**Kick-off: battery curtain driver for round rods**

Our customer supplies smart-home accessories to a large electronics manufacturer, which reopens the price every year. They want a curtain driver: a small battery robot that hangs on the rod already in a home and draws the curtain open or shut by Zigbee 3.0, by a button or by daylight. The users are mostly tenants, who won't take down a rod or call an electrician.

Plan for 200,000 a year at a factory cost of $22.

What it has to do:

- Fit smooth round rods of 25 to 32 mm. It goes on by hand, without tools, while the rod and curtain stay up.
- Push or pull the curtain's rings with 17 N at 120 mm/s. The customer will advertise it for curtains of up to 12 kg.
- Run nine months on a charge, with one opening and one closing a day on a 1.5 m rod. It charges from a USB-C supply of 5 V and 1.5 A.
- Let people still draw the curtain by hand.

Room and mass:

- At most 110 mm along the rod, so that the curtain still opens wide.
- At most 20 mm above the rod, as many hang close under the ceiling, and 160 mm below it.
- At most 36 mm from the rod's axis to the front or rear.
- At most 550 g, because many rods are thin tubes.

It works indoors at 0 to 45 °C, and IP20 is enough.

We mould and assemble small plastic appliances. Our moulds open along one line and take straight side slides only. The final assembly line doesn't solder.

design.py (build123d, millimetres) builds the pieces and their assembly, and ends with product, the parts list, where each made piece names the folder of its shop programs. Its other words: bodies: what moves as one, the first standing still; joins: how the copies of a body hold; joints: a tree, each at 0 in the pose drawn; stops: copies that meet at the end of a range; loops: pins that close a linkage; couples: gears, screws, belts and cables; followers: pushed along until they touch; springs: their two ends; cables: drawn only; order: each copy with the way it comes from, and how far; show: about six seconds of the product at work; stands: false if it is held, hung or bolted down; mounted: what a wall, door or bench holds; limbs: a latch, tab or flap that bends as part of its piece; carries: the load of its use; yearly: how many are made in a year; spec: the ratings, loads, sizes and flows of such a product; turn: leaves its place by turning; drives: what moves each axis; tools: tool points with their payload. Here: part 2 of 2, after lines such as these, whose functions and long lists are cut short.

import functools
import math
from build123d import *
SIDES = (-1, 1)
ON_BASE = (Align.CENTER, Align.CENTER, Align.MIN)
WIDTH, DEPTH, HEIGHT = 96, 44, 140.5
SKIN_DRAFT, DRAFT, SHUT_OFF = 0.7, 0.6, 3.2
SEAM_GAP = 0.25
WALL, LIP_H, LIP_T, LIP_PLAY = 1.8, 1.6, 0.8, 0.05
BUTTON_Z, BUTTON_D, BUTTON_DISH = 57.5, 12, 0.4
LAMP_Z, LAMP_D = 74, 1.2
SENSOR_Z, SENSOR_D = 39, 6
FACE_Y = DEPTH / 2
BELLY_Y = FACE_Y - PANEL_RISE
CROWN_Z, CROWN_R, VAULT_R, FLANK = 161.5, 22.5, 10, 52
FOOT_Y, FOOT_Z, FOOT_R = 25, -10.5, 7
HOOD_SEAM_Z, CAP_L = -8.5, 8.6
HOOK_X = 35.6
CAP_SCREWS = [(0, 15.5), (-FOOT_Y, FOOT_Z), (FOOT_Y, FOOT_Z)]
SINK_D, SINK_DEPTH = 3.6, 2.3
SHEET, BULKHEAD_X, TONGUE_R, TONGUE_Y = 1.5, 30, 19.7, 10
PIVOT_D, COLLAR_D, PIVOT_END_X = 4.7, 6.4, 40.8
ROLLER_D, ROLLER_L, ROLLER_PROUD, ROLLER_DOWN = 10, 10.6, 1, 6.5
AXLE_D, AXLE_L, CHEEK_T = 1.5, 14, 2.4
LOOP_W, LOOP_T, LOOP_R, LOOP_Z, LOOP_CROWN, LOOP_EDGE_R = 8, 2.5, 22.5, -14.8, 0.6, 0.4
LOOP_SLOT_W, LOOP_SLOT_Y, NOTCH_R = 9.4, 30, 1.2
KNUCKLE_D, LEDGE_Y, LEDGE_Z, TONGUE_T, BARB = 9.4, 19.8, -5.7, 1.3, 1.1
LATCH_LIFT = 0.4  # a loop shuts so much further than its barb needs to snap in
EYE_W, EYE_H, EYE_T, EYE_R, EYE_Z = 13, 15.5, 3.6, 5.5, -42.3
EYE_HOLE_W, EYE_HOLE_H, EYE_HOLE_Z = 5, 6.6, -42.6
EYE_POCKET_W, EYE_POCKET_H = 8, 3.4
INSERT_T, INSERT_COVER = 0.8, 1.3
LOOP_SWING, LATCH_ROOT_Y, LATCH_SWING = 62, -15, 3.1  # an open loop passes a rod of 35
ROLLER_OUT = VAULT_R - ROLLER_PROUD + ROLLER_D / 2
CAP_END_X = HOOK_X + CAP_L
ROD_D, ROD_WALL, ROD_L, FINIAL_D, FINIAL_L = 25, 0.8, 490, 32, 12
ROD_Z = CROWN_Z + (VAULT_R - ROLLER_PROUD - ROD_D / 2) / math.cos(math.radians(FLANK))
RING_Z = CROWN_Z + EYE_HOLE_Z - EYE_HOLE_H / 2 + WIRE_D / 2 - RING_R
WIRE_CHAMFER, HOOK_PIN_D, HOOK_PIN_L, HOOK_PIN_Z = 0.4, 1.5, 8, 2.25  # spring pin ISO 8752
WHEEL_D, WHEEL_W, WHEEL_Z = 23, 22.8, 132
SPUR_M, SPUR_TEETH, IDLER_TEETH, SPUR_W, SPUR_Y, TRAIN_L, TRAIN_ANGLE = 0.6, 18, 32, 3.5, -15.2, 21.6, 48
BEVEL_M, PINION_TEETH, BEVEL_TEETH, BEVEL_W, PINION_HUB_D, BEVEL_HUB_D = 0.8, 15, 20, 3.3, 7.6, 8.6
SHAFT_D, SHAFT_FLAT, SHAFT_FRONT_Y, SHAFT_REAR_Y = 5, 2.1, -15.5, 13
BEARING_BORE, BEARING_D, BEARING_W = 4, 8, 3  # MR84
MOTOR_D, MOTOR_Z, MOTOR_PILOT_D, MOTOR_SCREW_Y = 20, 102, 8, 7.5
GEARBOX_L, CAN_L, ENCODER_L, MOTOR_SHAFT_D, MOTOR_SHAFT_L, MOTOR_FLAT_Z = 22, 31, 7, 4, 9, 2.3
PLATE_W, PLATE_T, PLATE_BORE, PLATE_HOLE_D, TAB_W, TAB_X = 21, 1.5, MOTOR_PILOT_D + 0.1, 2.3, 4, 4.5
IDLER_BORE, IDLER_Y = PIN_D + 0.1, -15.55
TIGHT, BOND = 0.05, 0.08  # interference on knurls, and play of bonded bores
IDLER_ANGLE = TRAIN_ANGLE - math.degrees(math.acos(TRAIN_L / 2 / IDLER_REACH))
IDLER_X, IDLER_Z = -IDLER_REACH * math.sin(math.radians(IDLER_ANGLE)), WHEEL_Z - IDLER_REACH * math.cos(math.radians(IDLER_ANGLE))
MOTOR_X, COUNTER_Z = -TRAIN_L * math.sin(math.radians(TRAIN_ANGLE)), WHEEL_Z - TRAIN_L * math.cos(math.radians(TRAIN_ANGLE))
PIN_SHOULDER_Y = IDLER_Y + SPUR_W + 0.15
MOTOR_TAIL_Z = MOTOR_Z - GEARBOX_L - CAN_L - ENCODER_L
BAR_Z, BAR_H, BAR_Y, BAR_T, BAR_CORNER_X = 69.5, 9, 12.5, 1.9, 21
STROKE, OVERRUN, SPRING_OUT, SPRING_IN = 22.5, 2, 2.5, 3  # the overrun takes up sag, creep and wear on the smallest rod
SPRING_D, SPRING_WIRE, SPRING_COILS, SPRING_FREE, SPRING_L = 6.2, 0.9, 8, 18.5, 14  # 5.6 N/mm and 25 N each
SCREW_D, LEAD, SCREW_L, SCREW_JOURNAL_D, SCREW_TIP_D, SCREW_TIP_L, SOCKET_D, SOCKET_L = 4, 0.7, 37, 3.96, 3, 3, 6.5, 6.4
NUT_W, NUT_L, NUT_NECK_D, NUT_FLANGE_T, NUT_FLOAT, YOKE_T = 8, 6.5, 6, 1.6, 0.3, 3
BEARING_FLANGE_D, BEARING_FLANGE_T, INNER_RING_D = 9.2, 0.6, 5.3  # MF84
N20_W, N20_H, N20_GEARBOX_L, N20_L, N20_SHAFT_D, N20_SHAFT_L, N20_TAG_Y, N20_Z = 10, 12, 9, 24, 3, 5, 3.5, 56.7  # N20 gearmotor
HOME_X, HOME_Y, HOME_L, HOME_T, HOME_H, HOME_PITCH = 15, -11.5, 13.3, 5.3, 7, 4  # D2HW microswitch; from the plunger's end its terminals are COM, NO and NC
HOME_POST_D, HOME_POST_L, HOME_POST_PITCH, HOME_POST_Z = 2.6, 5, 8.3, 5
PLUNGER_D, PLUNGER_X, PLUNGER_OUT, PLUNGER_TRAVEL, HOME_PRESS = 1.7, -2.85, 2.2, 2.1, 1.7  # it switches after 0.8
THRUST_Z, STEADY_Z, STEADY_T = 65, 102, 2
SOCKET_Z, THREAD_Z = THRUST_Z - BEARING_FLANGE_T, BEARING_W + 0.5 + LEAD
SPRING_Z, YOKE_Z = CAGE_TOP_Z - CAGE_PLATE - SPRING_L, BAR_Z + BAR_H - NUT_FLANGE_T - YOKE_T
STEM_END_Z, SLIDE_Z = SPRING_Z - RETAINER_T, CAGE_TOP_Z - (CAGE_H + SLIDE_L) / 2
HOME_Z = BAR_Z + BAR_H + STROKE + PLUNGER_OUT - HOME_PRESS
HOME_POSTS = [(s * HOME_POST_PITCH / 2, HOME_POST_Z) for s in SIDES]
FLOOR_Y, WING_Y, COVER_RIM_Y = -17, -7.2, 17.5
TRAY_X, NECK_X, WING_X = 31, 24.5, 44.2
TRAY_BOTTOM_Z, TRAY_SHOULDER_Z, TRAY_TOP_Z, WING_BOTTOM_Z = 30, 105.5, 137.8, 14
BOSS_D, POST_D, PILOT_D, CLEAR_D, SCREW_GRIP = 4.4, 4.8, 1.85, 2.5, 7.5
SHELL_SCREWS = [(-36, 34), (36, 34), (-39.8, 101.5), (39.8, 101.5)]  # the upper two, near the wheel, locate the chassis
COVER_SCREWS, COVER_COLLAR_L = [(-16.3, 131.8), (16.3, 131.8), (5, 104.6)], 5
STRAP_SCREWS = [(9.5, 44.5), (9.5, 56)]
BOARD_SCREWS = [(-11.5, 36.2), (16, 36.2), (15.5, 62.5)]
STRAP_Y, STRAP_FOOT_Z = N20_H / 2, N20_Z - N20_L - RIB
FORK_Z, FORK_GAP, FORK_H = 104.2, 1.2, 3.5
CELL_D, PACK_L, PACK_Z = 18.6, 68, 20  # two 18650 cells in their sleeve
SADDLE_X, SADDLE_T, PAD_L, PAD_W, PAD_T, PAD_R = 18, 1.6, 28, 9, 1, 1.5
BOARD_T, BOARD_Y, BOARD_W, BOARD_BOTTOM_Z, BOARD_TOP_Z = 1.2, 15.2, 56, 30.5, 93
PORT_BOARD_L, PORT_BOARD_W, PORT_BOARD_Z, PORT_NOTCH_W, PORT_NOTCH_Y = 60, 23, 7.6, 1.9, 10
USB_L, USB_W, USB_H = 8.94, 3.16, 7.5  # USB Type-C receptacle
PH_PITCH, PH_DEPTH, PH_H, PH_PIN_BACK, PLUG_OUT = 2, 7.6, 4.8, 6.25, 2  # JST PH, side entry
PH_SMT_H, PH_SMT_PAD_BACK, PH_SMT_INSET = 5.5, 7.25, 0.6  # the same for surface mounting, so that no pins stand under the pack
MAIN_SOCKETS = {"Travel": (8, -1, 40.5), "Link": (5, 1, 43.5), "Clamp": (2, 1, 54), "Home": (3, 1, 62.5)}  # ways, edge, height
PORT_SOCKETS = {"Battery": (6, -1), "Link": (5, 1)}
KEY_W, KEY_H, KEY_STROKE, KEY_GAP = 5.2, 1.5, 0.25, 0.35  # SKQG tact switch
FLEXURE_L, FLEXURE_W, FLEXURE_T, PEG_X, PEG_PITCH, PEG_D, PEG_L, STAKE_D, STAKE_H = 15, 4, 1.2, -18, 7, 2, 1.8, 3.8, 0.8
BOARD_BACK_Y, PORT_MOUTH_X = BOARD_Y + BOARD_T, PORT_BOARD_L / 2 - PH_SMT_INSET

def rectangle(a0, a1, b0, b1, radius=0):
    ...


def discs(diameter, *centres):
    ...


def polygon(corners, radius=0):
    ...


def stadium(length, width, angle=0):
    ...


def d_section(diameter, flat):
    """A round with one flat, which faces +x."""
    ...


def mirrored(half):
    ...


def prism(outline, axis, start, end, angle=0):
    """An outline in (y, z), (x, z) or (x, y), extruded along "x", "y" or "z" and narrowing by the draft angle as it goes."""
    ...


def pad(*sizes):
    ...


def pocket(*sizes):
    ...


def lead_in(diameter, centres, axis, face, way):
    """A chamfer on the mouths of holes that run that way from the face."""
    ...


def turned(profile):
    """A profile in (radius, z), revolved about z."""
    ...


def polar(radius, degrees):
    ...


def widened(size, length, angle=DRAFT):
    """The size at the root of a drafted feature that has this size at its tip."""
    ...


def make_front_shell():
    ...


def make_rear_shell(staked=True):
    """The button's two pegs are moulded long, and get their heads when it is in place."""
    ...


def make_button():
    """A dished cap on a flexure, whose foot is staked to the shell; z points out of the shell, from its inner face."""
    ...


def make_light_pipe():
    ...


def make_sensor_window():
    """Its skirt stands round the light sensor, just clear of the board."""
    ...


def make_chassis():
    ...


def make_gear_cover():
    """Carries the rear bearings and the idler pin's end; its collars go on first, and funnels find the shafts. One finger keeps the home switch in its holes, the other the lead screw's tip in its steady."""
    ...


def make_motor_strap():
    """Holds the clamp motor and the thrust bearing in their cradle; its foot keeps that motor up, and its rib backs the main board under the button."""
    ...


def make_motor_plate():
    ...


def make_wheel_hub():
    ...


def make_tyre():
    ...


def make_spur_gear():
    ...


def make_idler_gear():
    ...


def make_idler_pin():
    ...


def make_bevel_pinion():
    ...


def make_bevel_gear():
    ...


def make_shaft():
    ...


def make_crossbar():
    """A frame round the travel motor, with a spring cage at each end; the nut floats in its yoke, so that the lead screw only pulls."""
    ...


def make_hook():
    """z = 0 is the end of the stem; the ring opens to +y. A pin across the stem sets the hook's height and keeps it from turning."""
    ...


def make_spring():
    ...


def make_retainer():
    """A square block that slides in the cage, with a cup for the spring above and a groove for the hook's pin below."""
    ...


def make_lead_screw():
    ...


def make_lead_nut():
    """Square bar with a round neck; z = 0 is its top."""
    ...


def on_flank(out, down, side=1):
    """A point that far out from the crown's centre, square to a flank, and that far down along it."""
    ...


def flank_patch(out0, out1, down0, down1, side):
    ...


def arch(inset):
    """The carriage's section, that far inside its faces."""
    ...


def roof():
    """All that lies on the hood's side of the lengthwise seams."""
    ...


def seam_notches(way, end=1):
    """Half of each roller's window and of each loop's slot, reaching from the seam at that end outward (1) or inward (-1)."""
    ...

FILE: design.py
def roller_seat(side):
    """A roller's place: z runs up the flank."""
    return Pos(0, *on_flank(ROLLER_OUT, ROLLER_DOWN, side)) * Rot(side * (90 - FLANK), 0, 0)


def seam_fittings(root, seam):
    """Cheeks with half a seat for each axle, and the ledges that the loops latch on."""
    gap = ROLLER_L / 2 + 0.15
    for s in SIDES:
        for way in SIDES:
            pad(flank_patch(VAULT_R + 0.7, ROLLER_OUT + 3.5, ROLLER_DOWN + way * gap, ROLLER_DOWN + way * (gap + CHEEK_T), s), "x", root, seam, DRAFT)
        pad(polygon([(s * y, z) for y, z in ((LEDGE_Y - 1, FOOT_Z - 1.5), (LEDGE_Y, FOOT_Z - 1.5), (LEDGE_Y, LEDGE_Z + 0.04), (LEDGE_Y - 1.8, LEDGE_Z + 0.04))]), "x", root, seam, DRAFT)
        with Locations(Pos(seam, 0, 0) * roller_seat(s)):
            Cylinder(AXLE_D / 2, AXLE_L + 0.1, mode=Mode.SUBTRACT)


def end_room(end):
    return prism(arch(SHEET), "x", end * HOOK_X, end * BULKHEAD_X, DRAFT)


@functools.cache
def make_roller_frame():
    with BuildSketch() as section:
        add(arch(0))
        add(roof(), mode=Mode.SUBTRACT)
        add(arch(SHEET + 0.1))
    with BuildPart() as trough:
        pad(arch(SHEET), "x", -HOOK_X, HOOK_X)
        length = BULKHEAD_X - SHEET + 0.1
        add(prism(rectangle(-length, length, -WIDTH, WIDTH), "z", CROWN_R, FOOT_Z - FOOT_R, DRAFT), mode=Mode.INTERSECT)
    with BuildPart() as frame:
        pad(section.sketch, "x", -HOOK_X, HOOK_X)
        add(trough.part, mode=Mode.SUBTRACT)
        for end in SIDES:
            add(end_room(end), mode=Mode.SUBTRACT)
            add(seam_notches(-1, end), mode=Mode.SUBTRACT)
            seam_fittings(end * BULKHEAD_X, end * HOOK_X)
            pad(discs(PIVOT_D, *CAP_SCREWS), "x", end * BULKHEAD_X, end * PIVOT_END_X, DRAFT)
            pad(discs(COLLAR_D, *CAP_SCREWS[1:]), "x", end * BULKHEAD_X, end * (HOOK_X - LOOP_W / 2 - 0.3))
            pocket(discs(1.45, *CAP_SCREWS), "x", end * PIVOT_END_X, end * (BULKHEAD_X + 2.5), DRAFT)
    return frame.part


@functools.cache
def make_hood():
    length = HOOK_X - 0.1
    with BuildSketch() as tongue:
        Circle(CROWN_R - SHEET - 0.1)
        Circle(TONGUE_R, mode=Mode.SUBTRACT)
        add(rectangle(-TONGUE_Y, TONGUE_Y, 0, CROWN_R), mode=Mode.INTERSECT)
    with BuildSketch() as root:
        Circle(CROWN_R - SHEET / 2)
        Circle(CROWN_R - SHEET - 0.5, mode=Mode.SUBTRACT)
        add(rectangle(-TONGUE_Y, TONGUE_Y, 0, CROWN_R), mode=Mode.INTERSECT)
    with BuildSketch() as section:
        add(arch(0))
        add(arch(SHEET), mode=Mode.SUBTRACT)
        add(roof(), mode=Mode.INTERSECT)
    lip_y = FOOT_Y + FOOT_R - SHEET - 0.05
    with BuildPart() as hood:
        pad(section.sketch, "x", -HOOK_X, HOOK_X)
        for s in SIDES:
            pad(root.sketch, "x", s * (HOOK_X - 3), s * HOOK_X)
        add(prism(rectangle(-length, length, -WIDTH, WIDTH), "z", HOOD_SEAM_Z, CROWN_R + 1, DRAFT), mode=Mode.INTERSECT)
        for s in SIDES:
            pad(tongue.sketch, "x", s * (HOOK_X - 3), s * (HOOK_X + 2))
            pad(rectangle(3 - BULKHEAD_X, BULKHEAD_X - 3, s * (lip_y - 0.5), s * (lip_y + 0.3)), "z", HOOD_SEAM_Z + 4, HOOD_SEAM_Z)
            pad(rectangle(3 - BULKHEAD_X, BULKHEAD_X - 3, s * (lip_y - 1), s * lip_y), "z", HOOD_SEAM_Z + 5, HOOD_SEAM_Z - 1.3, DRAFT)
            pocket(polygon([(s * (FOOT_Y + FOOT_R + y), HOOD_SEAM_Z + z) for y, z in ((-0.3, 0), (0.3, 0), (0.3, 0.6))]), "x", -HOOK_X, HOOK_X)
    return hood.part


@functools.cache
def make_end_cap():
    inside, boss_x = CAP_END_X - SHEET, HOOK_X + LOOP_W / 2 + 0.3
    with BuildPart() as cap:
        pad(arch(0), "x", HOOK_X, CAP_END_X, DRAFT)
        fillet(cap.faces().sort_by(Axis.X)[-1].edges(), 0.4)
        chamfer(cap.faces().sort_by(Axis.X)[0].edges(), SEAM_GAP)
        pocket(arch(SHEET), "x", HOOK_X, inside, DRAFT)
        add(seam_notches(1), mode=Mode.SUBTRACT)
        seam_fittings(inside, HOOK_X)
        pad(discs(COLLAR_D, *CAP_SCREWS), "x", inside, boss_x)
        pocket(discs(PIVOT_D - 0.1, *CAP_SCREWS), "x", boss_x, PIVOT_END_X)
        lead_in(PIVOT_D - 0.1, CAP_SCREWS, "x", boss_x, 1)
        pocket(discs(1.9, *CAP_SCREWS), "x", PIVOT_END_X, CAP_END_X)
        pocket(discs(SINK_D, *CAP_SCREWS), "x", CAP_END_X, CAP_END_X - SINK_DEPTH)
    return cap.part


def make_roller():
    half, r = ROLLER_L / 2, ROLLER_D / 2
    with BuildPart() as roller:
        turned([(0, -half), (widened(ROLLER_D, ROLLER_L - 0.4) / 2, -half), (r, half - 0.4), (r - 0.4, half), (0, half)])
        for s in SIDES:
            with BuildSketch(Plane.XZ):
                add(polygon([(2.15, s * half), (r - 1.2, s * half), (r - 1.3, s * 0.7), (2.25, s * 0.7)]))
            revolve(axis=Axis.Z, mode=Mode.SUBTRACT)
        Hole(AXLE_D / 2 + 0.1)
    return roller.part


def eye_outline(inset=0):
    return rectangle(inset - EYE_W / 2, EYE_W / 2 - inset, EYE_Z - EYE_H / 2 + inset, EYE_Z + EYE_H / 2 - inset, EYE_R - inset)


def eye_hole(more=0):
    return Pos(0, EYE_HOLE_Z) * stadium(EYE_HOLE_H + 2 * more, EYE_HOLE_W + 2 * more, 90)


def make_eye_insert():
    """A steel wear ring inside the eye; it shows in the two pockets by which the mould holds it."""
    with BuildPart() as insert:
        pad(eye_outline(INSERT_COVER), "y", -INSERT_T / 2, INSERT_T / 2)
        pocket(eye_hole(), "y", -INSERT_T, INSERT_T)
    return insert.part


@functools.cache
def make_loop():
    """A knuckle at the rear, the crowned band with its eye, and a barbed tongue at the front; the band is the latch's spring."""
    inner, tip_z, half = LOOP_R - LOOP_T, LEDGE_Z + 2.4, LOOP_W / 2
    stop_z, tongue, lean = FOOT_Z - PIVOT_D / 2 - LATCH_LIFT, inner + TONGUE_T, widened(0, half) / 2
    with BuildSketch(Plane.XY.offset(LOOP_Z)) as section:
        with BuildLine():
            Polyline((-half, LOOP_R), (-half, inner + lean), (0, inner), (half, inner + lean), (half, LOOP_R))
            ThreePointArc((half, LOOP_R), (0, LOOP_R + LOOP_CROWN), (-half, LOOP_R))
        make_face()
        fillet(section.vertices().filter_by(lambda v: abs(v.X) > 1), LOOP_EDGE_R)
    with BuildSketch() as ends:
        add(polygon([(inner, LOOP_Z), (LOOP_R + LOOP_CROWN, LOOP_Z), (FOOT_Y, FOOT_Z), (inner + 0.4, FOOT_Z)]))
        add(discs(KNUCKLE_D, (FOOT_Y, FOOT_Z)))
        latch = [(inner, LOOP_Z), (FOOT_Y + 1, LOOP_Z), (FOOT_Y + 1, stop_z), (tongue, stop_z), (tongue, LEDGE_Z - 1), (inner + 0.7, tip_z), (inner, tip_z), (LEDGE_Y - BARB, LEDGE_Z + 0.4), (LEDGE_Y - BARB, LEDGE_Z), (inner, LEDGE_Z)]
        add(polygon([(-y, z) for y, z in latch]))
    with BuildPart() as eye:
        pad(eye_outline(), "y", -EYE_T / 2, EYE_T / 2)
        fillet(eye.edges().filter_by(lambda e: abs(e.center().Y) > 1), 0.8)
    with BuildPart() as loop:
        revolve(section.sketch, Axis((0, 0, LOOP_Z), (-1, 0, 0)), 180)
        for s in SIDES:
            extrude(Rot(0, 0, 90 - 90 * s) * section.sketch, amount=1, dir=(0, 0, 1))
            pad(ends.sketch, "x", 0, s * half, DRAFT)
        add(eye.part)
        pocket(discs(PIVOT_D + 0.2, (FOOT_Y, FOOT_Z)), "x", -LOOP_W, LOOP_W)
        pocket(eye_outline(INSERT_COVER), "y", -INSERT_T / 2, INSERT_T / 2)
        flare = (EYE_T - INSERT_T) / 2 * math.tan(math.radians(20))
        for s in SIDES:
            pocket(eye_hole(flare), "y", s * EYE_T / 2, s * INSERT_T / 2, 20)
            pocket(rectangle(-EYE_POCKET_W / 2, EYE_POCKET_W / 2, EYE_HOLE_Z - EYE_POCKET_H / 2, EYE_HOLE_Z + EYE_POCKET_H / 2), "y", s * EYE_T / 2, 0)
    return loop.part


# ---- Boards and pads


def make_main_board():
    """Seen from the rear: x runs to the product's left, y upward."""
    with BuildPart() as board:
        with BuildSketch():
            add(rectangle(-BOARD_W / 2, BOARD_W / 2, BOARD_BOTTOM_Z, BOARD_TOP_Z, 1))
            add(discs(CLEAR_D, *[(-x, z) for x, z in BOARD_SCREWS]), mode=Mode.SUBTRACT)
        extrude(amount=BOARD_T)
    return board.part


def port_board_outline():
    """Corners of the board, with a notch for each saddle."""
    edge, a, b = PORT_BOARD_W / 2, SADDLE_X - PORT_NOTCH_W / 2, SADDLE_X + PORT_NOTCH_W / 2
    quarter = [(a, edge), (a, PORT_NOTCH_Y), (b, PORT_NOTCH_Y), (b, edge), (PORT_BOARD_L / 2, edge)]
    return mirrored(quarter + [(x, -y) for x, y in reversed(quarter)])


def make_port_board():
    with BuildPart() as board:
        extrude(polygon(port_board_outline(), 0.5), amount=BOARD_T)
    return board.part


def make_foam_pad():
    with BuildPart() as foam:
        with BuildSketch():
            RectangleRounded(PAD_L, PAD_W, PAD_R)
        extrude(amount=PAD_T)
    return foam.part


# ---- Bought parts


def make_rod():
    with BuildPart() as rod:
        Cylinder(ROD_D / 2, ROD_L)
        Hole(ROD_D / 2 - ROD_WALL)
    return rod.part


def make_finial():
    plug = (ROD_D + TIGHT) / 2 - ROD_WALL
    with BuildPart() as finial:
        turned([(0, -FINIAL_L), (plug, -FINIAL_L), (plug, 0), (FINIAL_D / 2, 0), (FINIAL_D / 2, FINIAL_L), (0, FINIAL_L)])
        fillet(finial.edges().group_by(Axis.Z)[-1], 3)
    return finial.part


def make_travel_motor():
    with BuildPart() as motor:
        pad(discs(MOTOR_D), "z", 0, -GEARBOX_L)
        pad(discs(MOTOR_D - 0.4), "z", -GEARBOX_L, -GEARBOX_L - CAN_L)
        pad(discs(MOTOR_D - 1), "z", -GEARBOX_L - CAN_L, MOTOR_TAIL_Z - MOTOR_Z)
        pad(discs(MOTOR_PILOT_D), "z", 0, PLATE_T)
        pocket(discs(MOTOR_SHAFT_D + 0.04), "z", PLATE_T, -6)
        pocket(discs(2, (0, -MOTOR_SCREW_Y), (0, MOTOR_SCREW_Y)), "z", 0, -4.5)
    return motor.part


def make_travel_motor_shaft():
    with BuildPart() as shaft:
        pad(discs(MOTOR_SHAFT_D), "z", -6, MOTOR_FLAT_Z)
        pad(d_section(MOTOR_SHAFT_D, MOTOR_SHAFT_D / 2 - 0.5), "z", MOTOR_FLAT_Z, MOTOR_SHAFT_L)
    return shaft.part


def make_clamp_motor():
    with BuildPart() as motor:
        with BuildSketch(Plane.XY.offset(-N20_L)):
            Circle(N20_H / 2)
            Rectangle(N20_W, N20_H, mode=Mode.INTERSECT)
        extrude(amount=N20_L - N20_GEARBOX_L)
        pad(rectangle(-N20_W / 2, N20_W / 2, -N20_H / 2, N20_H / 2), "z", 0, -N20_GEARBOX_L)
        pad(discs(4), "z", 0, 0.7)
        pocket(discs(N20_SHAFT_D + 0.04), "z", 0.7, -4)
        for s in SIDES:
            pad(rectangle(-0.7, 0.7, s * N20_TAG_Y - 0.15, s * N20_TAG_Y + 0.15), "z", -N20_L, -N20_L - 1.8)
    return motor.part


def make_clamp_motor_shaft():
    with BuildPart() as shaft:
        pad(discs(N20_SHAFT_D), "z", -4, 1)
        pad(d_section(N20_SHAFT_D, N20_SHAFT_D / 2 - 0.5), "z", 1, N20_SHAFT_L)
    return shaft.part


def ring(inside, outside, width):
    with BuildPart() as part:
        Cylinder(outside / 2, width, align=ON_BASE)
        Hole(inside / 2)
        chamfer(part.edges().filter_by(GeomType.CIRCLE), 0.15)
    return part.part


def make_bearing_inner_ring():
    return ring(BEARING_BORE, INNER_RING_D, BEARING_W)


def make_bearing_outer_ring():
    return ring(INNER_RING_D + 0.1, BEARING_D, BEARING_W)


def make_thrust_bearing_inner_ring():
    return ring(BEARING_BORE, INNER_RING_D, BEARING_W)


def make_thrust_bearing_outer_ring():
    with BuildPart() as flanged:
        add(ring(INNER_RING_D + 0.1, BEARING_D, BEARING_W))
        pad(discs(BEARING_FLANGE_D) - discs(BEARING_D - 1), "z", 0, BEARING_FLANGE_T)
    return flanged.part


def make_hook_pin():
    return ring(HOOK_PIN_D / 2, HOOK_PIN_D, HOOK_PIN_L)


def make_axle():
    with BuildPart() as pin:
        Cylinder(AXLE_D / 2, AXLE_L, align=ON_BASE)
        chamfer(pin.edges().filter_by(GeomType.CIRCLE), 0.2)
    return pin.part


def pan_screw(diameter, length, head_d, head_h, point, tip_d):
    r = head_d / 2
    with BuildPart() as screw:
        turned([(0, -length), (tip_d / 2, -length), (diameter / 2, point - length), (diameter / 2, 0), (r, 0), (r, 0.55 * head_h), (0.66 * r, head_h), (0, head_h)])
        with Locations((0, 0, head_h)), PolarLocations(0, 2, angular_range=180):
            Box(r * 1.1, r * 0.28, head_h * 1.1, mode=Mode.SUBTRACT)
    return screw.part


def make_cap_screw():
    return pan_screw(1.7, 8, 3.2, 1.4, 1.36, 0.3)


def make_body_screw():
    return pan_screw(2.2, 8, 4.2, 1.83, 1.76, 0.4)


def make_motor_screw():
    return pan_screw(2, 5, 4, 1.6, 0.24, 1.5)


def make_battery_pack():
    """Two cells side by side, with the protection board in the valley between them."""
    with BuildPart() as pack:
        with BuildSketch(Plane.YZ):
            with Locations((-CELL_D / 2, 0), (CELL_D / 2, 0)):
                Circle(CELL_D / 2)
            add(rectangle(-CELL_D / 2, CELL_D / 2, -4, 7))
        extrude(amount=PACK_L / 2, both=True)
        chamfer(pack.edges().filter_by(GeomType.CIRCLE), 0.8)
    return pack.part


def make_home_switch():
    with BuildPart() as switch:
        Box(HOME_L, HOME_T, HOME_H, align=ON_BASE)
        pad(discs(HOME_POST_D, *HOME_POSTS), "y", -HOME_T / 2, -HOME_T / 2 - HOME_POST_L)
        pocket(discs(PLUNGER_D + 0.1, (PLUNGER_X, 0)), "z", 0, 2 * PLUNGER_TRAVEL)
        with Locations((0, 0, HOME_H)), GridLocations(HOME_PITCH, 0, 3, 1):
            Box(0.9, 0.4, 3.2, align=ON_BASE)
    return switch.part


def make_home_plunger():
    with BuildPart() as plunger:
        pad(discs(PLUNGER_D, (PLUNGER_X, 0)), "z", -PLUNGER_OUT, PLUNGER_TRAVEL)
    return plunger.part


def make_key_switch():
    with BuildPart() as switch:
        Box(KEY_W, KEY_W, KEY_H - 0.5, align=ON_BASE)
        pocket(discs(2.1), "z", 0.4 - KEY_STROKE, KEY_H)
    return switch.part


def make_key_stem():
    with BuildPart() as stem:
        pad(discs(2), "z", 0.4, KEY_H)
    return stem.part


def make_usb_socket():
    with BuildPart() as socket:
        pad(stadium(USB_L, USB_W), "z", 0, USB_H)
        pocket(stadium(8.34, 2.56), "z", USB_H, USB_H - 6.2)
        pad(rectangle(-3.35, 3.35, -0.35, 0.35), "z", USB_H - 6.2, USB_H - 1.7)
    return socket.part


def ph_socket(ways, surface=False):
    """The mouth faces +x at x = 0, and z stands on the board; the type for surface mounting is wider and higher."""
    half = PH_PITCH * (ways + 1) / 2
    side, height = (half + 0.95, PH_SMT_H) if surface else (half, PH_H)
    with BuildPart() as socket:
        pad(rectangle(-PH_DEPTH, 0, -side, side), "z", 0, height)
        pocket(rectangle(0.5 - half, half - 0.5, 0.6, PH_H - 0.6), "x", 0, -4.9)
        pocket(rectangle(-0.6, 0.6, 1, height), "x", 0, -4.9)
    return socket.part


def ph_plug(ways):
    half = PH_PITCH * (ways + 1) / 2
    with BuildPart() as plug:
        pad(rectangle(0.55 - half, half - 0.55, 0.65, PH_H - 0.65), "x", 0, -4.85)
        pad(rectangle(-0.5, 0.5, 1, PH_H - 0.1), "x", 0, -4.85)
        pad(rectangle(0.1 - half, half - 0.1, 0.2, PH_H - 0.1), "x", 0, PLUG_OUT)
    return plug.part


def facing_rear(x, y, z, turn=0):
    """A place whose z points to the rear; turn is clockwise as seen from the front."""
    return Pos(x, y, z) * Rot(-90, 0, 0) * Rot(0, 0, turn)


def main_socket(name):
    _, edge, z = MAIN_SOCKETS[name]
    return Pos(edge * BOARD_W / 2, BOARD_Y, z) * Rot(90, 0, 0) * Rot(0, 0, 90 - 90 * edge)


def port_socket(name):
    edge = PORT_SOCKETS[name][1]
    return Pos(edge * PORT_MOUTH_X, 0, PORT_BOARD_Z) * Rot(180, 0, 0) * Rot(0, 0, 90 - 90 * edge)


if __name__ == "__main__":
    carriage = Pos(0, 0, CROWN_Z)
    ends = [carriage * Rot(0, 0, 180), carriage]
    loops = [carriage * Pos(s * HOOK_X, 0, 0) for s in SIDES]
    rollers = [place * roller_seat(s) for place in loops for s in SIDES]
    wheel_turn, onward = 90 + IDLER_ANGLE, 90 + 2 * TRAIN_ANGLE - IDLER_ANGLE
    idler_turn = wheel_turn + 180 / IDLER_TEETH
    counter_turn = onward + 180 / SPUR_TEETH + (onward - idler_turn) * IDLER_TEETH / SPUR_TEETH
    wheel = lambda y: facing_rear(0, y, WHEEL_Z, wheel_turn)
    counter = lambda y: facing_rear(MOTOR_X, y, COUNTER_Z, counter_turn)
    bearings = [shaft(y) for shaft in (wheel, counter) for y in (SHAFT_FRONT_Y - BEARING_W, SHAFT_REAR_Y)]
    pinion_turn = 90 + 180 / PINION_TEETH + (counter_turn - 90) * BEVEL_TEETH / PINION_TEETH
    motor, home = Pos(MOTOR_X, 0, MOTOR_Z), Pos(HOME_X, HOME_Y, HOME_Z)
    key = facing_rear(0, BOARD_BACK_Y, BUTTON_Z)
    body_screws = [facing_rear(x, y, z) for places, y in ((STRAP_SCREWS, STRAP_Y + WALL), (COVER_SCREWS, SHAFT_REAR_Y + WALL), (SHELL_SCREWS, WING_Y), (BOARD_SCREWS, BOARD_BACK_Y)) for x, z in places]

    finial, cap, cap_screw, roller, axle = make_finial(), make_end_cap(), make_cap_screw(), make_roller(), make_axle()
    loop, insert, hook, spring, retainer = make_loop(), make_eye_insert(), make_hook(), make_spring(), make_retainer()
    shaft, spur, inner_ring, outer_ring = make_shaft(), make_spur_gear(), make_bearing_inner_ring(), make_bearing_outer_ring()
    body_screw, motor_screw, hook_pin, foam = make_body_screw(), make_motor_screw(), make_hook_pin(), make_foam_pad()
    socket, plug = ({ways: make(ways) for ways in (2, 3, 5, 6, 8)} for make in (ph_socket, ph_plug))

    assembly = Compound(children=[
        Pos(0, 0, ROD_Z) * Rot(0, 90, 0) * make_rod(),  # Curtain rod-1
        *[Pos(s * ROD_L / 2, 0, ROD_Z) * Rot(0, s * 90, 0) * finial for s in SIDES],  # Finial
        carriage * make_roller_frame(),  # Roller frame-1
        carriage * make_hood(),  # Hood-1
        *[place * cap for place in ends],  # End cap

        *[place * Pos(CAP_END_X - SINK_DEPTH, y, z) * Rot(0, 90, 0) * cap_screw for place in ends for y, z in CAP_SCREWS],  # Cap screw
        *[place * roller for place in rollers],  # Roller
        *[place * Pos(0, 0, -AXLE_L / 2) * axle for place in rollers],  # Roller axle
        *[place * loop for place in loops],  # Loop
        *[place * insert for place in loops],  # Eye insert
        *[Pos(s * HOOK_X, 0, STEM_END_Z) * hook for s in SIDES],  # Hook
        *[Pos(s * HOOK_X - HOOK_PIN_L / 2, 0, STEM_END_Z + HOOK_PIN_Z) * Rot(0, 90, 0) * hook_pin for s in SIDES],  # Hook pin
        *[Pos(s * HOOK_X, 0, STEM_END_Z) * retainer for s in SIDES],  # Spring retainer
        *[Pos(s * HOOK_X, 0, SPRING_Z) * spring for s in SIDES],  # Preload spring
        Location() * make_crossbar(),  # Crossbar-1
        Pos(0, 0, BAR_Z + BAR_H) * make_lead_nut(),  # Lead nut-1
        Pos(0, 0, SOCKET_Z) * make_lead_screw(),  # Lead screw-1
        Pos(0, 0, SOCKET_Z) * make_thrust_bearing_inner_ring(),  # Thrust bearing inner ring-1
        Pos(0, 0, SOCKET_Z) * make_thrust_bearing_outer_ring(),  # Thrust bearing outer ring-1
        Pos(0, 0, N20_Z) * make_clamp_motor(),  # Clamp motor-1
        Pos(0, 0, N20_Z) * make_clamp_motor_shaft(),  # Clamp motor shaft-1
        home * make_home_switch(),  # Home switch-1
        home * make_home_plunger(),  # Home switch plunger-1
        Location() * make_front_shell(),  # Front shell-1
        Location() * make_rear_shell(),  # Rear shell-1
        Location() * make_chassis(),  # Chassis-1
        Location() * make_gear_cover(),  # Gear cover-1
        Location() * make_motor_strap(),  # Motor strap-1
        *[place * body_screw for place in body_screws],  # Body screw
        motor * make_motor_plate(),  # Motor plate-1
        motor * make_travel_motor(),  # Travel motor-1
        motor * Rot(0, 0, pinion_turn) * make_travel_motor_shaft(),  # Travel motor shaft-1
        *[motor * Pos(0, s * MOTOR_SCREW_Y, PLATE_T) * motor_screw for s in SIDES],  # Motor screw
        Pos(MOTOR_X, 0, COUNTER_Z) * Rot(0, 0, pinion_turn) * make_bevel_pinion(),  # Bevel pinion-1
        counter(0) * Rot(180, 0, 0) * make_bevel_gear(),  # Bevel gear-1
        *[place(0) * shaft for place in (wheel, counter)],  # Shaft
        *[place(SPUR_Y) * spur for place in (wheel, counter)],  # Spur gear
        facing_rear(IDLER_X, IDLER_Y, IDLER_Z, idler_turn) * make_idler_gear(),  # Idler gear-1
        facing_rear(IDLER_X, PIN_SHOULDER_Y, IDLER_Z) * make_idler_pin(),  # Idler pin-1
        *[place * inner_ring for place in bearings],  # Bearing inner ring
        *[place * outer_ring for place in bearings],  # Bearing outer ring
        wheel(0) * make_wheel_hub(),  # Wheel hub-1
        wheel(0) * make_tyre(),  # Tyre-1
        Pos(0, 0, PACK_Z) * make_battery_pack(),  # Battery pack-1
        *[Pos(0, s * (BELLY_Y - WALL), PACK_Z) * Rot(s * 90, 0, 0) * foam for s in SIDES],  # Foam pad
        facing_rear(0, BOARD_Y, 0, 180) * make_main_board(),  # Main board-1
        Pos(0, 0, PORT_BOARD_Z + BOARD_T) * Rot(180, 0, 0) * make_port_board(),  # Port board-1
        Pos(0, 0, PORT_BOARD_Z) * Rot(180, 0, 0) * make_usb_socket(),  # USB-C socket-1
        main_socket("Travel") * socket[8],  # Travel socket-1
        main_socket("Travel") * plug[8],  # Travel plug-1
        main_socket("Clamp") * socket[2],  # Clamp socket-1
        main_socket("Clamp") * plug[2],  # Clamp plug-1
        main_socket("Home") * socket[3],  # Home socket-1
        main_socket("Home") * plug[3],  # Home plug-1
        main_socket("Link") * socket[5],  # Link socket-1
        port_socket("Link") * ph_socket(5, surface=True),  # Port link socket-1
        *[place * plug[5] for place in (main_socket("Link"), port_socket("Link"))],  # Link plug
        port_socket("Battery") * ph_socket(6, surface=True),  # Battery socket-1
        port_socket("Battery") * plug[6],  # Battery plug-1
        key * make_key_switch(),  # Tact switch-1
        key * make_key_stem(),  # Tact switch stem-1
        facing_rear(0, FACE_Y - WALL, BUTTON_Z) * make_button(),  # Button-1
        facing_rear(0, FACE_Y - WALL, LAMP_Z) * make_light_pipe(),  # Light pipe-1
        facing_rear(0, BELLY_Y - WALL, SENSOR_Z) * make_sensor_window(),  # Sensor window-1
    ])


WHITE, GREY, BLACK = "#f4f4f2 plastic", "#b9bcc2 plastic", "#2b2b2d plastic"
TRAVEL_MOTOR = "DC motor 2.4 V 5 W, brushed, 20 mm, with planetary gearbox 45:1 (133 rpm, 0.2 N m), EMI capacitors and Hall encoder"
CLAMP_MOTOR = "DC motor N20 3.7 V 1.6 W, brushed, with gearbox 100:1 (200 rpm, 0.035 N m), D shaft 3 x 5 and EMI capacitor"
BEARING, THRUST_BEARING = "ball bearing MR84ZZ 4x8x3", "flanged ball bearing MF84ZZ 4x8x3"
HOME_SWITCH, TACT_SWITCH = "microswitch D2HW 12 V 2 A, pin plunger, with posts", "tact switch SKQG 12 V 50 mA, 2.55 N"
TRAVEL, UNHOOK = ROD_L / 2 - CAP_END_X, 110
BUTTON_SWING = round(math.degrees((KEY_GAP + KEY_STROKE) / FLEXURE_L), 1)
LOOP_SHUT = -round(math.degrees(LATCH_LIFT / (2 * FOOT_Y)), 1)
ROBOT_GRAMS, ROD_GRAMS, FINIAL_GRAMS = 459, 240, 12
CORE_D, BEND_R, CORE_Y, CORE_Z = 0.9, 3, BOARD_Y - PH_H / 2, PORT_BOARD_Z - PH_H / 2  # 24 AWG with thin-wall insulation for power, finer for signals


def made(name, material, finish, **more):
    return {name: {"folder": name.lower().replace(" ", "_"), "material": material, "finish": finish, **more}}


def bought(name, title, finish, material, grams, **more):
    return {name: {"bought": title, "finish": finish, "material": material, "grams": grams, **more}}


def header(name, ways, mounting):
    return bought(name, f"JST PH header, {mounting}, {ways} ways, 2 A each", "#ece6d2 plastic", "PA6", 0.1 * ways)


def connector(name, ways, mounting="through-hole"):
    return header(f"{name} socket", ways, mounting) | bought(f"{name} plug", f"JST PH plug, keyed, {ways} ways, 2 A each", "#ece6d2 plastic", "PA6", 0.1 * ways)


def thread(male, diameter, pitch, start, end, x=0, y=0):
    return {"male": male, "d": diameter, "pitch": pitch, "from": [x, y, start], "to": [x, y, end]}


def copies(name, first, last=None):
    return [f"{name}-{k}" for k in range(first if last else 1, (last or first) + 1)]


def put(names, way, travel):
    return {"put": [names] if isinstance(names, str) else names, "from": way, "travel": travel}


def group(name, first, *steps):
    return {"group": name, "steps": [{"put": [first]}, *steps]}


def core(colour, *corners):
    """One insulated wire in the body, from corner to corner with round bends."""
    points = [Vector(corner) for corner in corners]
    ways = [(b - a).normalized() for a, b in zip(points, points[1:])]
    through = [(points[0], ways[0])]
    for corner, before, after in zip(points[1:], ways, ways[1:]):
        back = BEND_R * math.tan(math.radians(before.get_angle(after)) / 2)
        through += [(corner - before * back, before), (corner + after * back, after)]
    through.append((points[-1], ways[-1]))
    return {"d": CORE_D, "finish": f"{colour} plastic", "through": [["body", list(point), list(way)] for point, way in through]}


def main_pin(name, k):
    """Where the wire leaves a plug of the main board; k counts upward."""
    ways, edge, z = MAIN_SOCKETS[name]
    return edge * (BOARD_W / 2 + PLUG_OUT), CORE_Y, z + PH_PITCH * (k - (ways - 1) / 2)


def port_pin(name, k):
    """Where the wire leaves a plug of the port board; k counts rearward."""
    ways, edge = PORT_SOCKETS[name]
    return edge * (PORT_MOUTH_X + PLUG_OUT), PH_PITCH * (k - (ways - 1) / 2), CORE_Z


def battery_core(k, colour):
    end = port_pin("Battery", k)
    x, y, z = -PACK_L / 2 - BEND_R - 1, end[1], PACK_Z + 5
    return core(colour, (-PACK_L / 2, y, z), (x, y, z), (x, y, CORE_Z), end)


def link_core(k, colour):
    start, end, x = port_pin("Link", k), main_pin("Link", k), PACK_L / 2 + 0.8 + 1.1 * k
    return core(colour, start, (x, start[1], CORE_Z), (x, start[1], WING_BOTTOM_Z), (x, CORE_Y, TRAY_BOTTOM_Z + 3), (x, CORE_Y, end[2]), end)


def travel_core(k, colour):
    end, x, level = main_pin("Travel", k), MOTOR_X - 1.1 * k, main_pin("Travel", 0)[2] - 2 + k
    return core(colour, (x, 0, MOTOR_TAIL_Z), (x, 0, level), (-HOOK_X, 0, level), (-HOOK_X, CORE_Y, end[2]), end)


def clamp_core(k, colour):
    end, x, lane = main_pin("Clamp", k), NECK_X - 2 * k, BOARD_Y - PH_H - 1.2
    y, z, level = -SIDES[k] * N20_TAG_Y, N20_Z - N20_L - 1, end[2] - 5.5
    return core(colour, (0.7, y, z), (x, y, z), (x, y, z + 5), (x, lane, level - 6), (x, lane, level), (HOOK_X, lane, level), (HOOK_X, CORE_Y, end[2]), end)


def home_core(k, colour):
    end, x, z = main_pin("Home", k), HOME_X + HOME_PITCH * (1 - k), HOME_Z + HOME_H + 2
    lane, inner, outer = CORE_Y - 2.6 + 1.1 * k, BOARD_W / 2 + 1, HOOK_X + 1.3 - 1.7 * k
    return core(colour, (x, HOME_Y + 0.2, z), (x, lane, z), (NECK_X - 4.2, lane, FORK_Z), (inner, lane, FORK_Z), (inner, lane, BOARD_TOP_Z - 5), (outer, CORE_Y, BAR_Z + BAR_H), (outer, CORE_Y, end[2]), end)


def hinge(name, on, at, axis, **more):
    return {"name": name, "type": "hinge", "on": on, "moves": name, "at": at, "axis": axis, **more}


def slide(name, on, moves, at, axis, travel, **more):
    return {"name": name, "type": "slide", "on": on, "moves": moves, "at": at, "axis": axis, "range": travel, **more}


UP, DOWN, LEFT, RIGHT, FORE, AFT = [0, 0, 1], [0, 0, -1], [-1, 0, 0], [1, 0, 0], [0, -1, 0], [0, 1, 0]
ROLLERS = [(end, side) for end in SIDES for side in SIDES]
FLANK_WAYS = {side: [0, *on_flank(0, 1, side)] for side in SIDES}

product = {
    "name": "Curtain driver robot for round rods",
    "yearly": 200000,
    "pieces": {
        **bought("Curtain rod", "curtain rod 25 x 0.8", "#dcdcde paint", "mild steel S235", ROD_GRAMS),
        **bought("Finial", "curtain rod end cap 25", "#dcdcde paint", "ABS", FINIAL_GRAMS),
        **made("Roller frame", "ABS", WHITE),
        **made("Hood", "ABS", WHITE),
        **made("End cap", "ABS", WHITE),
        "Cap screw": {"bought": "TAPPING 1.7x8"},
        **made("Roller", "acetal (POM)", GREY),
        "Roller axle": {"bought": "ISO2338 1.5x14"},
        **made("Loop", "PA6-GF30", WHITE),
        **made("Eye insert", "stainless steel 304", "stainless steel"),
        **made("Hook", "stainless steel 304", "polished stainless steel"),
        **bought("Hook pin", "spring pin ISO 8752 1.5 x 8", "blackened steel", "spring steel", 0.07),
        **made("Spring retainer", "acetal (POM)", WHITE),
        **made("Preload spring", "spring steel", "steel"),
        **made("Crossbar", "PA6-GF30", BLACK),
        **made("Lead nut", "brass C360", "brass", threads=[thread(False, SCREW_D, LEAD, -NUT_L, 0)]),
        **made("Lead screw", "cold-heading steel C10C", "steel", threads=[thread(True, SCREW_D, LEAD, THREAD_Z, SCREW_L)]),
        **bought("Thrust bearing inner ring", THRUST_BEARING, "steel", "bearing steel 100Cr6", 0.2),
        **bought("Thrust bearing outer ring", THRUST_BEARING, "steel", "bearing steel 100Cr6", 0.45),
        **bought("Clamp motor", CLAMP_MOTOR, "steel", "mild steel S235", 9),
        **bought("Clamp motor shaft", CLAMP_MOTOR, "steel", "steel C45", 0.6),
        **bought("Home switch", HOME_SWITCH, BLACK, "PBT-GF30", 0.5),
        **bought("Home switch plunger", HOME_SWITCH, "#c0281e plastic", "acetal (POM)", 0.02),
        **made("Front shell", "ABS", WHITE),
        **made("Rear shell", "ABS", WHITE, set=True),
        **made("Chassis", "PA6-GF30", BLACK),
        **made("Gear cover", "PA6-GF30", BLACK),
        **made("Motor strap", "PA6-GF30", BLACK),
        "Body screw": {"bought": "TAPPING 2.2x8"},
        **made("Motor plate", "galvanised steel DX51D", "zinc steel"),
        **bought("Travel motor", TRAVEL_MOTOR, "steel", "mild steel S235", 80, threads=[thread(False, 2, 0.4, 0, -4.5, y=s * MOTOR_SCREW_Y) for s in SIDES]),
        **bought("Travel motor shaft", TRAVEL_MOTOR, "steel", "steel C45", 1.4),
        "Motor screw": {"bought": "ISO7045 M2x5"},
        **made("Bevel pinion", "alloy steel 42CrMo4", "blackened steel"),
        **made("Bevel gear", "alloy steel 42CrMo4", "blackened steel"),
        **made("Shaft", "stainless steel 303", "stainless steel"),
        **made("Spur gear", "sintered steel", "steel"),
        **made("Idler gear", "sintered steel", "steel"),
        **made("Idler pin", "cold-heading steel C10C", "steel"),
        **bought("Bearing inner ring", BEARING, "steel", "bearing steel 100Cr6", 0.2),
        **bought("Bearing outer ring", BEARING, "steel", "bearing steel 100Cr6", 0.4),
        **made("Wheel hub", "PA6-GF30", GREY),  # it bears the oil and the retaining compound of the spur gear beside it
        **made("Tyre", "TPU", "#b9bcc2 rubber"),  # 70 Shore A
        **bought("Battery pack", "Li-ion battery pack 1S2P 18650, 3.7 V 6.4 Ah, with protection circuit and thermistor", "#2f6fc0 plastic", "PVC", 100),
        **made("Foam pad", "foam", "black foam"),
        **made("Main board", "FR4", "green"),
        **made("Port board", "FR4", "green"),
        **bought("USB-C socket", "USB-C receptacle, vertical, 5 V 3 A", "stainless steel", "stainless steel 304", 0.6),
        **connector("Travel", 8), **connector("Clamp", 2), **connector("Home", 3), **connector("Link", 5),
        **header("Port link socket", 5, "surface-mount"), **connector("Battery", 6, "surface-mount"),
        **bought("Tact switch", TACT_SWITCH, "stainless steel", "PA6", 0.1),
        **bought("Tact switch stem", TACT_SWITCH, BLACK, "PA6", 0.01),
        **made("Button", "ABS", WHITE),
        **made("Light pipe", "PC", "#55585c plastic"),
        **made("Sensor window", "PC", "#8d9096 plastic"),
    },
    "bodies": {
        "rod": ["Curtain rod-1", *copies("Finial", 2)],
        "carriage": ["Roller frame-1", "Hood-1", *copies("End cap", 2), *copies("Cap screw", 6), *copies("Roller axle", 4)],
        **{f"roller {k}": [f"Roller-{k}"] for k in range(1, 5)},
        "loops": [*copies("Loop", 2), *copies("Eye insert", 2), *copies("Hook", 2), *copies("Hook pin", 2), *copies("Spring retainer", 2)],
        "crossbar": ["Crossbar-1", "Lead nut-1", *copies("Preload spring", 2)],
        "body": [
            *[f"{name}-1" for name in ("Chassis", "Front shell", "Rear shell", "Gear cover", "Motor strap", "Motor plate", "Travel motor", "Clamp motor", "Thrust bearing outer ring", "Idler pin", "Home switch", "Battery pack", "Main board", "Port board", "USB-C socket", "Tact switch", "Button", "Light pipe", "Sensor window")],
            *[f"{name} {part}-1" for name in ("Travel", "Clamp", "Home", "Battery") for part in ("socket", "plug")],
            "Link socket-1", "Port link socket-1", *copies("Link plug", 2), *copies("Body screw", 12), *copies("Motor screw", 2), *copies("Bearing outer ring", 4), *copies("Foam pad", 2),
        ],
        "wheel": ["Shaft-1", "Wheel hub-1", "Tyre-1", "Spur gear-1", *copies("Bearing inner ring", 2)],
        "idler": ["Idler gear-1"],
        "countershaft": ["Shaft-2", "Spur gear-2", "Bevel gear-1", *copies("Bearing inner ring", 3, 4)],
        "pinion": ["Travel motor shaft-1", "Bevel pinion-1"],
        "lead screw": ["Lead screw-1", "Clamp motor shaft-1", "Thrust bearing inner ring-1"],
        "home plunger": ["Home switch plunger-1"],
        "switch stem": ["Tact switch stem-1"],
    },
    "joins": [
        *[[f"Finial-{k}", "Curtain rod-1", "press"] for k in (1, 2)],
        *[[f"Loop-{k}", f"Eye insert-{k}", "overmould"] for k in (1, 2)],
        *[[f"Hook-{k}", f"Eye insert-{k}", "linked"] for k in (1, 2)],
        *[[f"Hook pin-{k}", f"Hook-{k}", "press"] for k in (1, 2)],
        ["Thrust bearing inner ring-1", "Lead screw-1", "glue"],  # retaining compound; the screw's head takes the pull
        ["Idler pin-1", "Chassis-1", "press"],  # to the bottom of its hole
        ["Rear shell-1", "Chassis-1", "snap"],
        ["Rear shell-1", "Button-1", "stake"],
        *[[name, "Rear shell-1", "glue"] for name in ("Light pipe-1", "Sensor window-1")],
        ["Foam pad-1", "Front shell-1", "glue"],
        ["Foam pad-2", "Rear shell-1", "glue"],
        ["Wheel hub-1", "Shaft-1", "overmould"],
        ["Tyre-1", "Wheel hub-1", "overmould"],
        *[[f"Bearing inner ring-{k}", f"Shaft-{(k + 1) // 2}", "press"] for k in range(1, 5)],
        *[[f"Spur gear-{k}", f"Shaft-{k}", "glue"] for k in (1, 2)],  # retaining compound, over flats
        ["Bevel pinion-1", "Travel motor shaft-1", "glue"], ["Bevel gear-1", "Shaft-2", "glue"],  # retaining compound, over flats
        *[[name, "Travel motor-1", "glue"] for name in copies("Motor screw", 2)],  # thread locker
        *[[f"{name}-1", "Main board-1", "solder"] for name in ("Tact switch", *(f"{name} socket" for name in MAIN_SOCKETS))],
        *[[name, "Port board-1", "solder"] for name in ("USB-C socket-1", "Battery socket-1", "Port link socket-1")],
        *[[f"{name} plug-1", f"{name} socket-1", "press"] for name in (*MAIN_SOCKETS, "Battery")], ["Link plug-2", "Port link socket-1", "press"],  # held by their own friction locks
    ],
    "joints": [
        slide("travel", "rod", "carriage", [0, 0, ROD_Z], RIGHT, [-TRAVEL, TRAVEL]),  # it runs the whole of any rod, between limits that it learns
        *[hinge(f"roller {k}", "carriage", [end * HOOK_X, on_flank(ROLLER_OUT, ROLLER_DOWN, side)[0], CROWN_Z + on_flank(ROLLER_OUT, ROLLER_DOWN)[1]], FLANK_WAYS[side]) for k, (end, side) in enumerate(ROLLERS, 1)],
        hinge("loops", "carriage", [0, FOOT_Y, CROWN_Z + FOOT_Z], RIGHT, range=[LOOP_SHUT, LOOP_SWING], after={"clamp": STROKE, "latch 1": LATCH_SWING, "latch 2": LATCH_SWING}, holds_by=["latch 1", "Roller frame-1"]),
        # Letting the clamp out first relaxes the springs and then lowers the body; its overrun only squeezes them further.
        # Only the rod sets this order: off the rod, the hooks can be drawn right in with the springs relaxed.
        slide("preload", "loops", "crossbar", [0, 0, SPRING_Z], UP, [-SPRING_IN, SPRING_OUT], after={"clamp": SPRING_OUT}),
        slide("clamp", "crossbar", "body", [0, 0, BAR_Z], DOWN, [-OVERRUN, STROKE], after={"preload": -SPRING_IN}),
        hinge("wheel", "body", [0, 0, WHEEL_Z], FORE),
        hinge("idler", "body", [IDLER_X, IDLER_Y, IDLER_Z], FORE),
        hinge("countershaft", "body", [MOTOR_X, 0, COUNTER_Z], FORE),
        hinge("pinion", "body", [MOTOR_X, 0, MOTOR_Z], DOWN),
        hinge("lead screw", "body", [0, 0, THRUST_Z], DOWN),
        slide("home switch", "body", "home plunger", [HOME_X + PLUNGER_X, HOME_Y, HOME_Z], UP, [0, PLUNGER_TRAVEL]),
        slide("tact switch", "body", "switch stem", [0, BOARD_BACK_Y, BUTTON_Z], FORE, [0, KEY_STROKE]),
    ],
    "limbs": [
        *[{"name": f"latch {k}", "of": f"Loop-{k}", "box": [[-EYE_W, -LOOP_SLOT_Y, EYE_Z], [EYE_W, LATCH_ROOT_Y, 0]], "at": [s * HOOK_X, LATCH_ROOT_Y, CROWN_Z + LOOP_Z - math.sqrt(LOOP_R**2 - LATCH_ROOT_Y**2)], "axis": RIGHT, "range": [0, LATCH_SWING]} for k, s in enumerate(SIDES, 1)],
        {"name": "button", "of": "Button-1", "box": [[1 - FLEXURE_L, -BUTTON_D, -BUTTON_D], [BUTTON_D, BUTTON_D, BUTTON_D]], "at": [1 - FLEXURE_L, FACE_Y - WALL - FLEXURE_T / 2, BUTTON_Z], "axis": DOWN, "range": [0, BUTTON_SWING]},
    ],
    "stops": [
        *[{"joint": "travel", "at": s * TRAVEL, "between": [f"End cap-{k}", f"Finial-{k}"]} for k, s in enumerate(SIDES, 1)],
        *[{"joint": "clamp", "at": end, "between": ["Crossbar-1", "Chassis-1"]} for end in (-OVERRUN, STROKE)],
        *[{"joint": "loops", "at": end, "between": ["Loop-1", "Roller frame-1"]} for end in (LOOP_SHUT, LOOP_SWING)],
        {"joint": "preload", "at": -SPRING_IN, "between": ["Spring retainer-1", "Crossbar-1"]},
        {"joint": "preload", "at": SPRING_OUT, "between": ["Spring retainer-1", "Crossbar-1"]},
    ],
    "couples": [
        {"follows": "travel", "drive": "wheel", "between": ["Curtain rod-1", "Tyre-1"], "friction": True},
        *[{"follows": f"roller {k}", "drive": "travel", "between": [f"Roller-{k}", "Curtain rod-1"], "friction": True} for k in range(1, 5)],
        {"follows": "idler", "drive": "wheel", "ratio": -SPUR_TEETH / IDLER_TEETH, "between": ["Idler gear-1", "Spur gear-1"]},
        {"follows": "countershaft", "drive": "idler", "ratio": -IDLER_TEETH / SPUR_TEETH, "between": ["Spur gear-2", "Idler gear-1"]},
        {"follows": "pinion", "drive": "countershaft", "ratio": BEVEL_TEETH / PINION_TEETH, "between": ["Bevel pinion-1", "Bevel gear-1"]},
        {"follows": "lead screw", "drive": "clamp", "ratio": 360 / LEAD, "between": ["Lead screw-1", "Lead nut-1"]},
    ],
    "followers": [
        {"joint": "home switch", "between": ["Home switch plunger-1", "Crossbar-1"], "toward": -1},
        {"joint": "tact switch", "between": ["Tact switch stem-1", "button"], "toward": -1},
    ],
    "springs": [{"copy": f"Preload spring-{k}", "from": ["loops", [s * HOOK_X, 0, SPRING_Z]], "to": ["crossbar", [s * HOOK_X, 0, SPRING_Z + SPRING_L]]} for k, s in enumerate(SIDES, 1)],
    "drives": [
        {"joint": "wheel", "by": ["Travel motor-1", "Travel motor shaft-1"], "rated": 0.24, "peak": 0.33, "speed": 600, "brake": False},
        {"joint": "clamp", "by": ["Clamp motor-1", "Clamp motor shaft-1"], "rated": 65, "peak": 75, "speed": 2.3, "brake": False},  # the lead screw locks itself
    ],
    "tools": [{"on": "End cap-2", "at": [CAP_END_X, 0, CROWN_Z + VAULT_R], "payload_kg": 12}],  # the curtain's weight rides on the rod, and either cap pushes only against its drag
    # Rails: VBUS, 5 V and 1.5 A at most, from the USB-C socket to the charger on the port board.
    #        VBAT, 3.0 to 4.2 V and 6.4 Ah, from the pack by the battery cable (two plus, thermistor and its return, two minus) and a slow 3.15 A fuse; it is charged at 1.35 A.
    #        VSYS, 3.0 to 4.3 V and 3.1 A at most, from VBAT or VBUS through the charger, by the link cable (two plus, charge state, two minus) to the main board.
    #        3V0, 250 mA, from the main board's regulator, for radio, encoder, light sensor and indicator.
    # Travel motor, 2.1 A rated and 2.8 A for starting: bridge U2, by the travel cable, which has two wires for each motor terminal and also feeds and reads the encoder.
    # Clamp motor, 0.43 A rated and 0.5 A peak: bridge U3, by the clamp cable. The two never run together, and both bridges brake by shorting their motors.
    #        Its current steps up when the wheel meets the rod and the retainers lift; it then runs on for SPRING_OUT, so the springs set the preload, not the screw's friction; it sets it again each week, which takes up creep.
    # Home switch, by the home cable: COM (white) to an input of the radio module, NO (black) to ground, NC (red) through 10k to 3V0. Button, indicator and light sensor sit on the main board.
    # Stop: the button, low voltage or an obstacle puts both bridges to sleep. An obstacle is a quarter more current than the learned run took, and 2.2 A at most: 22 N, which the tyre holds down to a friction of 0.5.
    "cables": [
        *[battery_core(k, colour) for k, colour in enumerate(("black", "black", "blue", "white", "red", "red"))],
        *[link_core(k, colour) for k, colour in enumerate(("black", "black", "yellow", "red", "red"))],
        *[travel_core(k, colour) for k, colour in enumerate(("black", "green", "yellow", "blue", "white", "white", "red", "red"))],
        *[clamp_core(k, colour) for k, colour in enumerate(("black", "red"))],
        *[home_core(k, colour) for k, colour in enumerate(("red", "black", "white"))],
    ],
    # Greased as they go in: roller axles, lead screw with its tip, the crossbar's tongues, and the bevel teeth. The spur gears beside the tyre carry oil in their pores instead.
    "order": [
        group("travel drive", "Motor plate-1",
              put(["Travel motor-1", "Travel motor shaft-1"], DOWN, 15), put(copies("Motor screw", 2), UP, 12), put("Bevel pinion-1", UP, 15)),
        group("spindle", "Lead screw-1", put(["Thrust bearing inner ring-1", "Thrust bearing outer ring-1"], UP, 45)),
        *[group(f"spring {k}", f"Spring retainer-{k}", put(f"Preload spring-{k}", UP, 5)) for k in (1, 2)],
        # Each hook is pushed down to its cage's floor, where its hole meets the retainer's groove. Last, one arm holds the crossbar while the other lowers the travel motor through it.
        group("drives", "Crossbar-1",
              {"put": ["Lead nut-1"], "path": [[-NUT_W - 2, 0, 0], [0, 0, 12]]}, put("@spindle", DOWN, 45),
              put("@spring 1", LEFT, 12), put("@spring 2", RIGHT, 12), put(copies("Hook", 2), UP, 25), put("Hook pin-1", LEFT, 12), put("Hook pin-2", RIGHT, 12),
              put("@travel drive", UP, 45)),
        group("wheel set", "Shaft-1", put("Wheel hub-1", FORE, 35), put("Tyre-1", FORE, 35), put("Spur gear-1", FORE, 12),
              put(["Bearing inner ring-1", "Bearing outer ring-1"], FORE, 8), put(["Bearing inner ring-2", "Bearing outer ring-2"], AFT, 8)),
        group("countershaft set", "Shaft-2", put("Bevel gear-1", FORE, 35), put("Spur gear-2", FORE, 12),
              put(["Bearing inner ring-3", "Bearing outer ring-3"], FORE, 8), put(["Bearing inner ring-4", "Bearing outer ring-4"], AFT, 8)),
        *[group(f"loop {k}", f"Eye insert-{k}", put(f"Loop-{k}", UP, 20)) for k in (1, 2)],
        *[group(f"roller {k}", f"Roller-{k}", put(f"Roller axle-{k}", FLANK_WAYS[side], 18)) for k, (end, side) in enumerate(ROLLERS, 1)],
        group("carriage", "Roller frame-1", put("Hood-1", UP, 35),
              put(["@roller 1", "@roller 2", "@loop 1"], LEFT, 15), put("End cap-1", LEFT, 15), put(copies("Cap screw", 3), LEFT, 12),
              put(["@roller 3", "@roller 4", "@loop 2"], RIGHT, 15), put("End cap-2", RIGHT, 15), put(copies("Cap screw", 4, 6), RIGHT, 12)),
        group("main board", "Main board-1", put([f"{name} socket-1" for name in MAIN_SOCKETS], FORE, 8), put(["Tact switch-1", "Tact switch stem-1"], AFT, 8)),
        group("port board", "Port board-1", put(["USB-C socket-1", "Battery socket-1", "Port link socket-1"], DOWN, 10)),
        group("front", "Front shell-1", put("Foam pad-1", AFT, 25)),
        group("back", "Rear shell-1", put(["Button-1", "Light pipe-1", "Sensor window-1", "Foam pad-2"], FORE, 35)),
        {"put": ["Chassis-1"]},
        put("Idler gear-1", AFT, 35), put("Idler pin-1", AFT, 40), put(["Home switch-1", "Home switch plunger-1"], AFT, 35),
        put("@drives", AFT, 40), put(["Clamp motor-1", "Clamp motor shaft-1"], DOWN, 35), put("Motor strap-1", AFT, 20), put(copies("Body screw", 2), AFT, 20),
        {"put": ["@countershaft set"], "path": [[0, SPUR_W + 0.2, 0], [-0.7, 0, 1.5], [0, 40, 0]]},
        put("@wheel set", AFT, 40), put("Gear cover-1", AFT, 12), put(copies("Body screw", 3, 5), AFT, 12),
        {"put": ["@carriage"], "turn": {"at": [0, 0, RING_Z], "axis": LEFT, "angle": UNHOOK}, "path": [[0, *polar(2.7, -UNHOOK)], [0, *polar(7, 90 - UNHOOK)], [0, 40, 0]]},
        put("@front", FORE, 30), put(copies("Body screw", 6, 9), AFT, 35),
        put("@port board", AFT, 35), put("Battery pack-1", AFT, 45),
        put("@main board", AFT, 15), put(copies("Body screw", 10, 12), AFT, 12),
        put("Travel plug-1", LEFT, 10), put([*copies("Link plug", 2), "Clamp plug-1", "Home plug-1"], RIGHT, 7), put("Battery plug-1", LEFT, 7),
        put("@back", AFT, 40),
        put("Curtain rod-1", LEFT, ROD_L), put("Finial-1", LEFT, 20), put("Finial-2", RIGHT, 20),
    ],
    "show": [
        {"move": {"clamp": STROKE, "preload": SPRING_OUT}, "seconds": 0.9},
        {"move": {"clamp": 0, "preload": 0}, "seconds": 1.1},
        {"move": {"wheel": 720}, "seconds": 1.2, "steady": True},
        {"move": {"wheel": -720}, "seconds": 2.4, "steady": True},
        {"move": {"wheel": 0}, "seconds": 1.2, "steady": True},
    ],
    "stands": False,
    "mounted": ["Curtain rod-1"],
    "carries": [{"on": copies("Hook", 2), "newtons": 50}],  # the wheel's preload and the body's weight
    "spec": {
        "size": [ROD_L + 2 * FINIAL_L, 2 * (FOOT_Y + FOOT_R), CROWN_Z + CROWN_R],  # with the rod
        "grams": ROBOT_GRAMS + ROD_GRAMS + 2 * FINIAL_GRAMS,
        "volts": 3.7, "watts": 6.2, "ip": 20, "celsius": [0, 45], "run_hours": 2,  # nine months of one opening and one closing a day
        "work": [{"drive": "wheel", "by": "motor", "out": "travel", "travel": round(math.pi * WHEEL_D), "newtons": 17, "rated": 240}],  # at the end cap, after the drag of rollers and tyre
    },
}
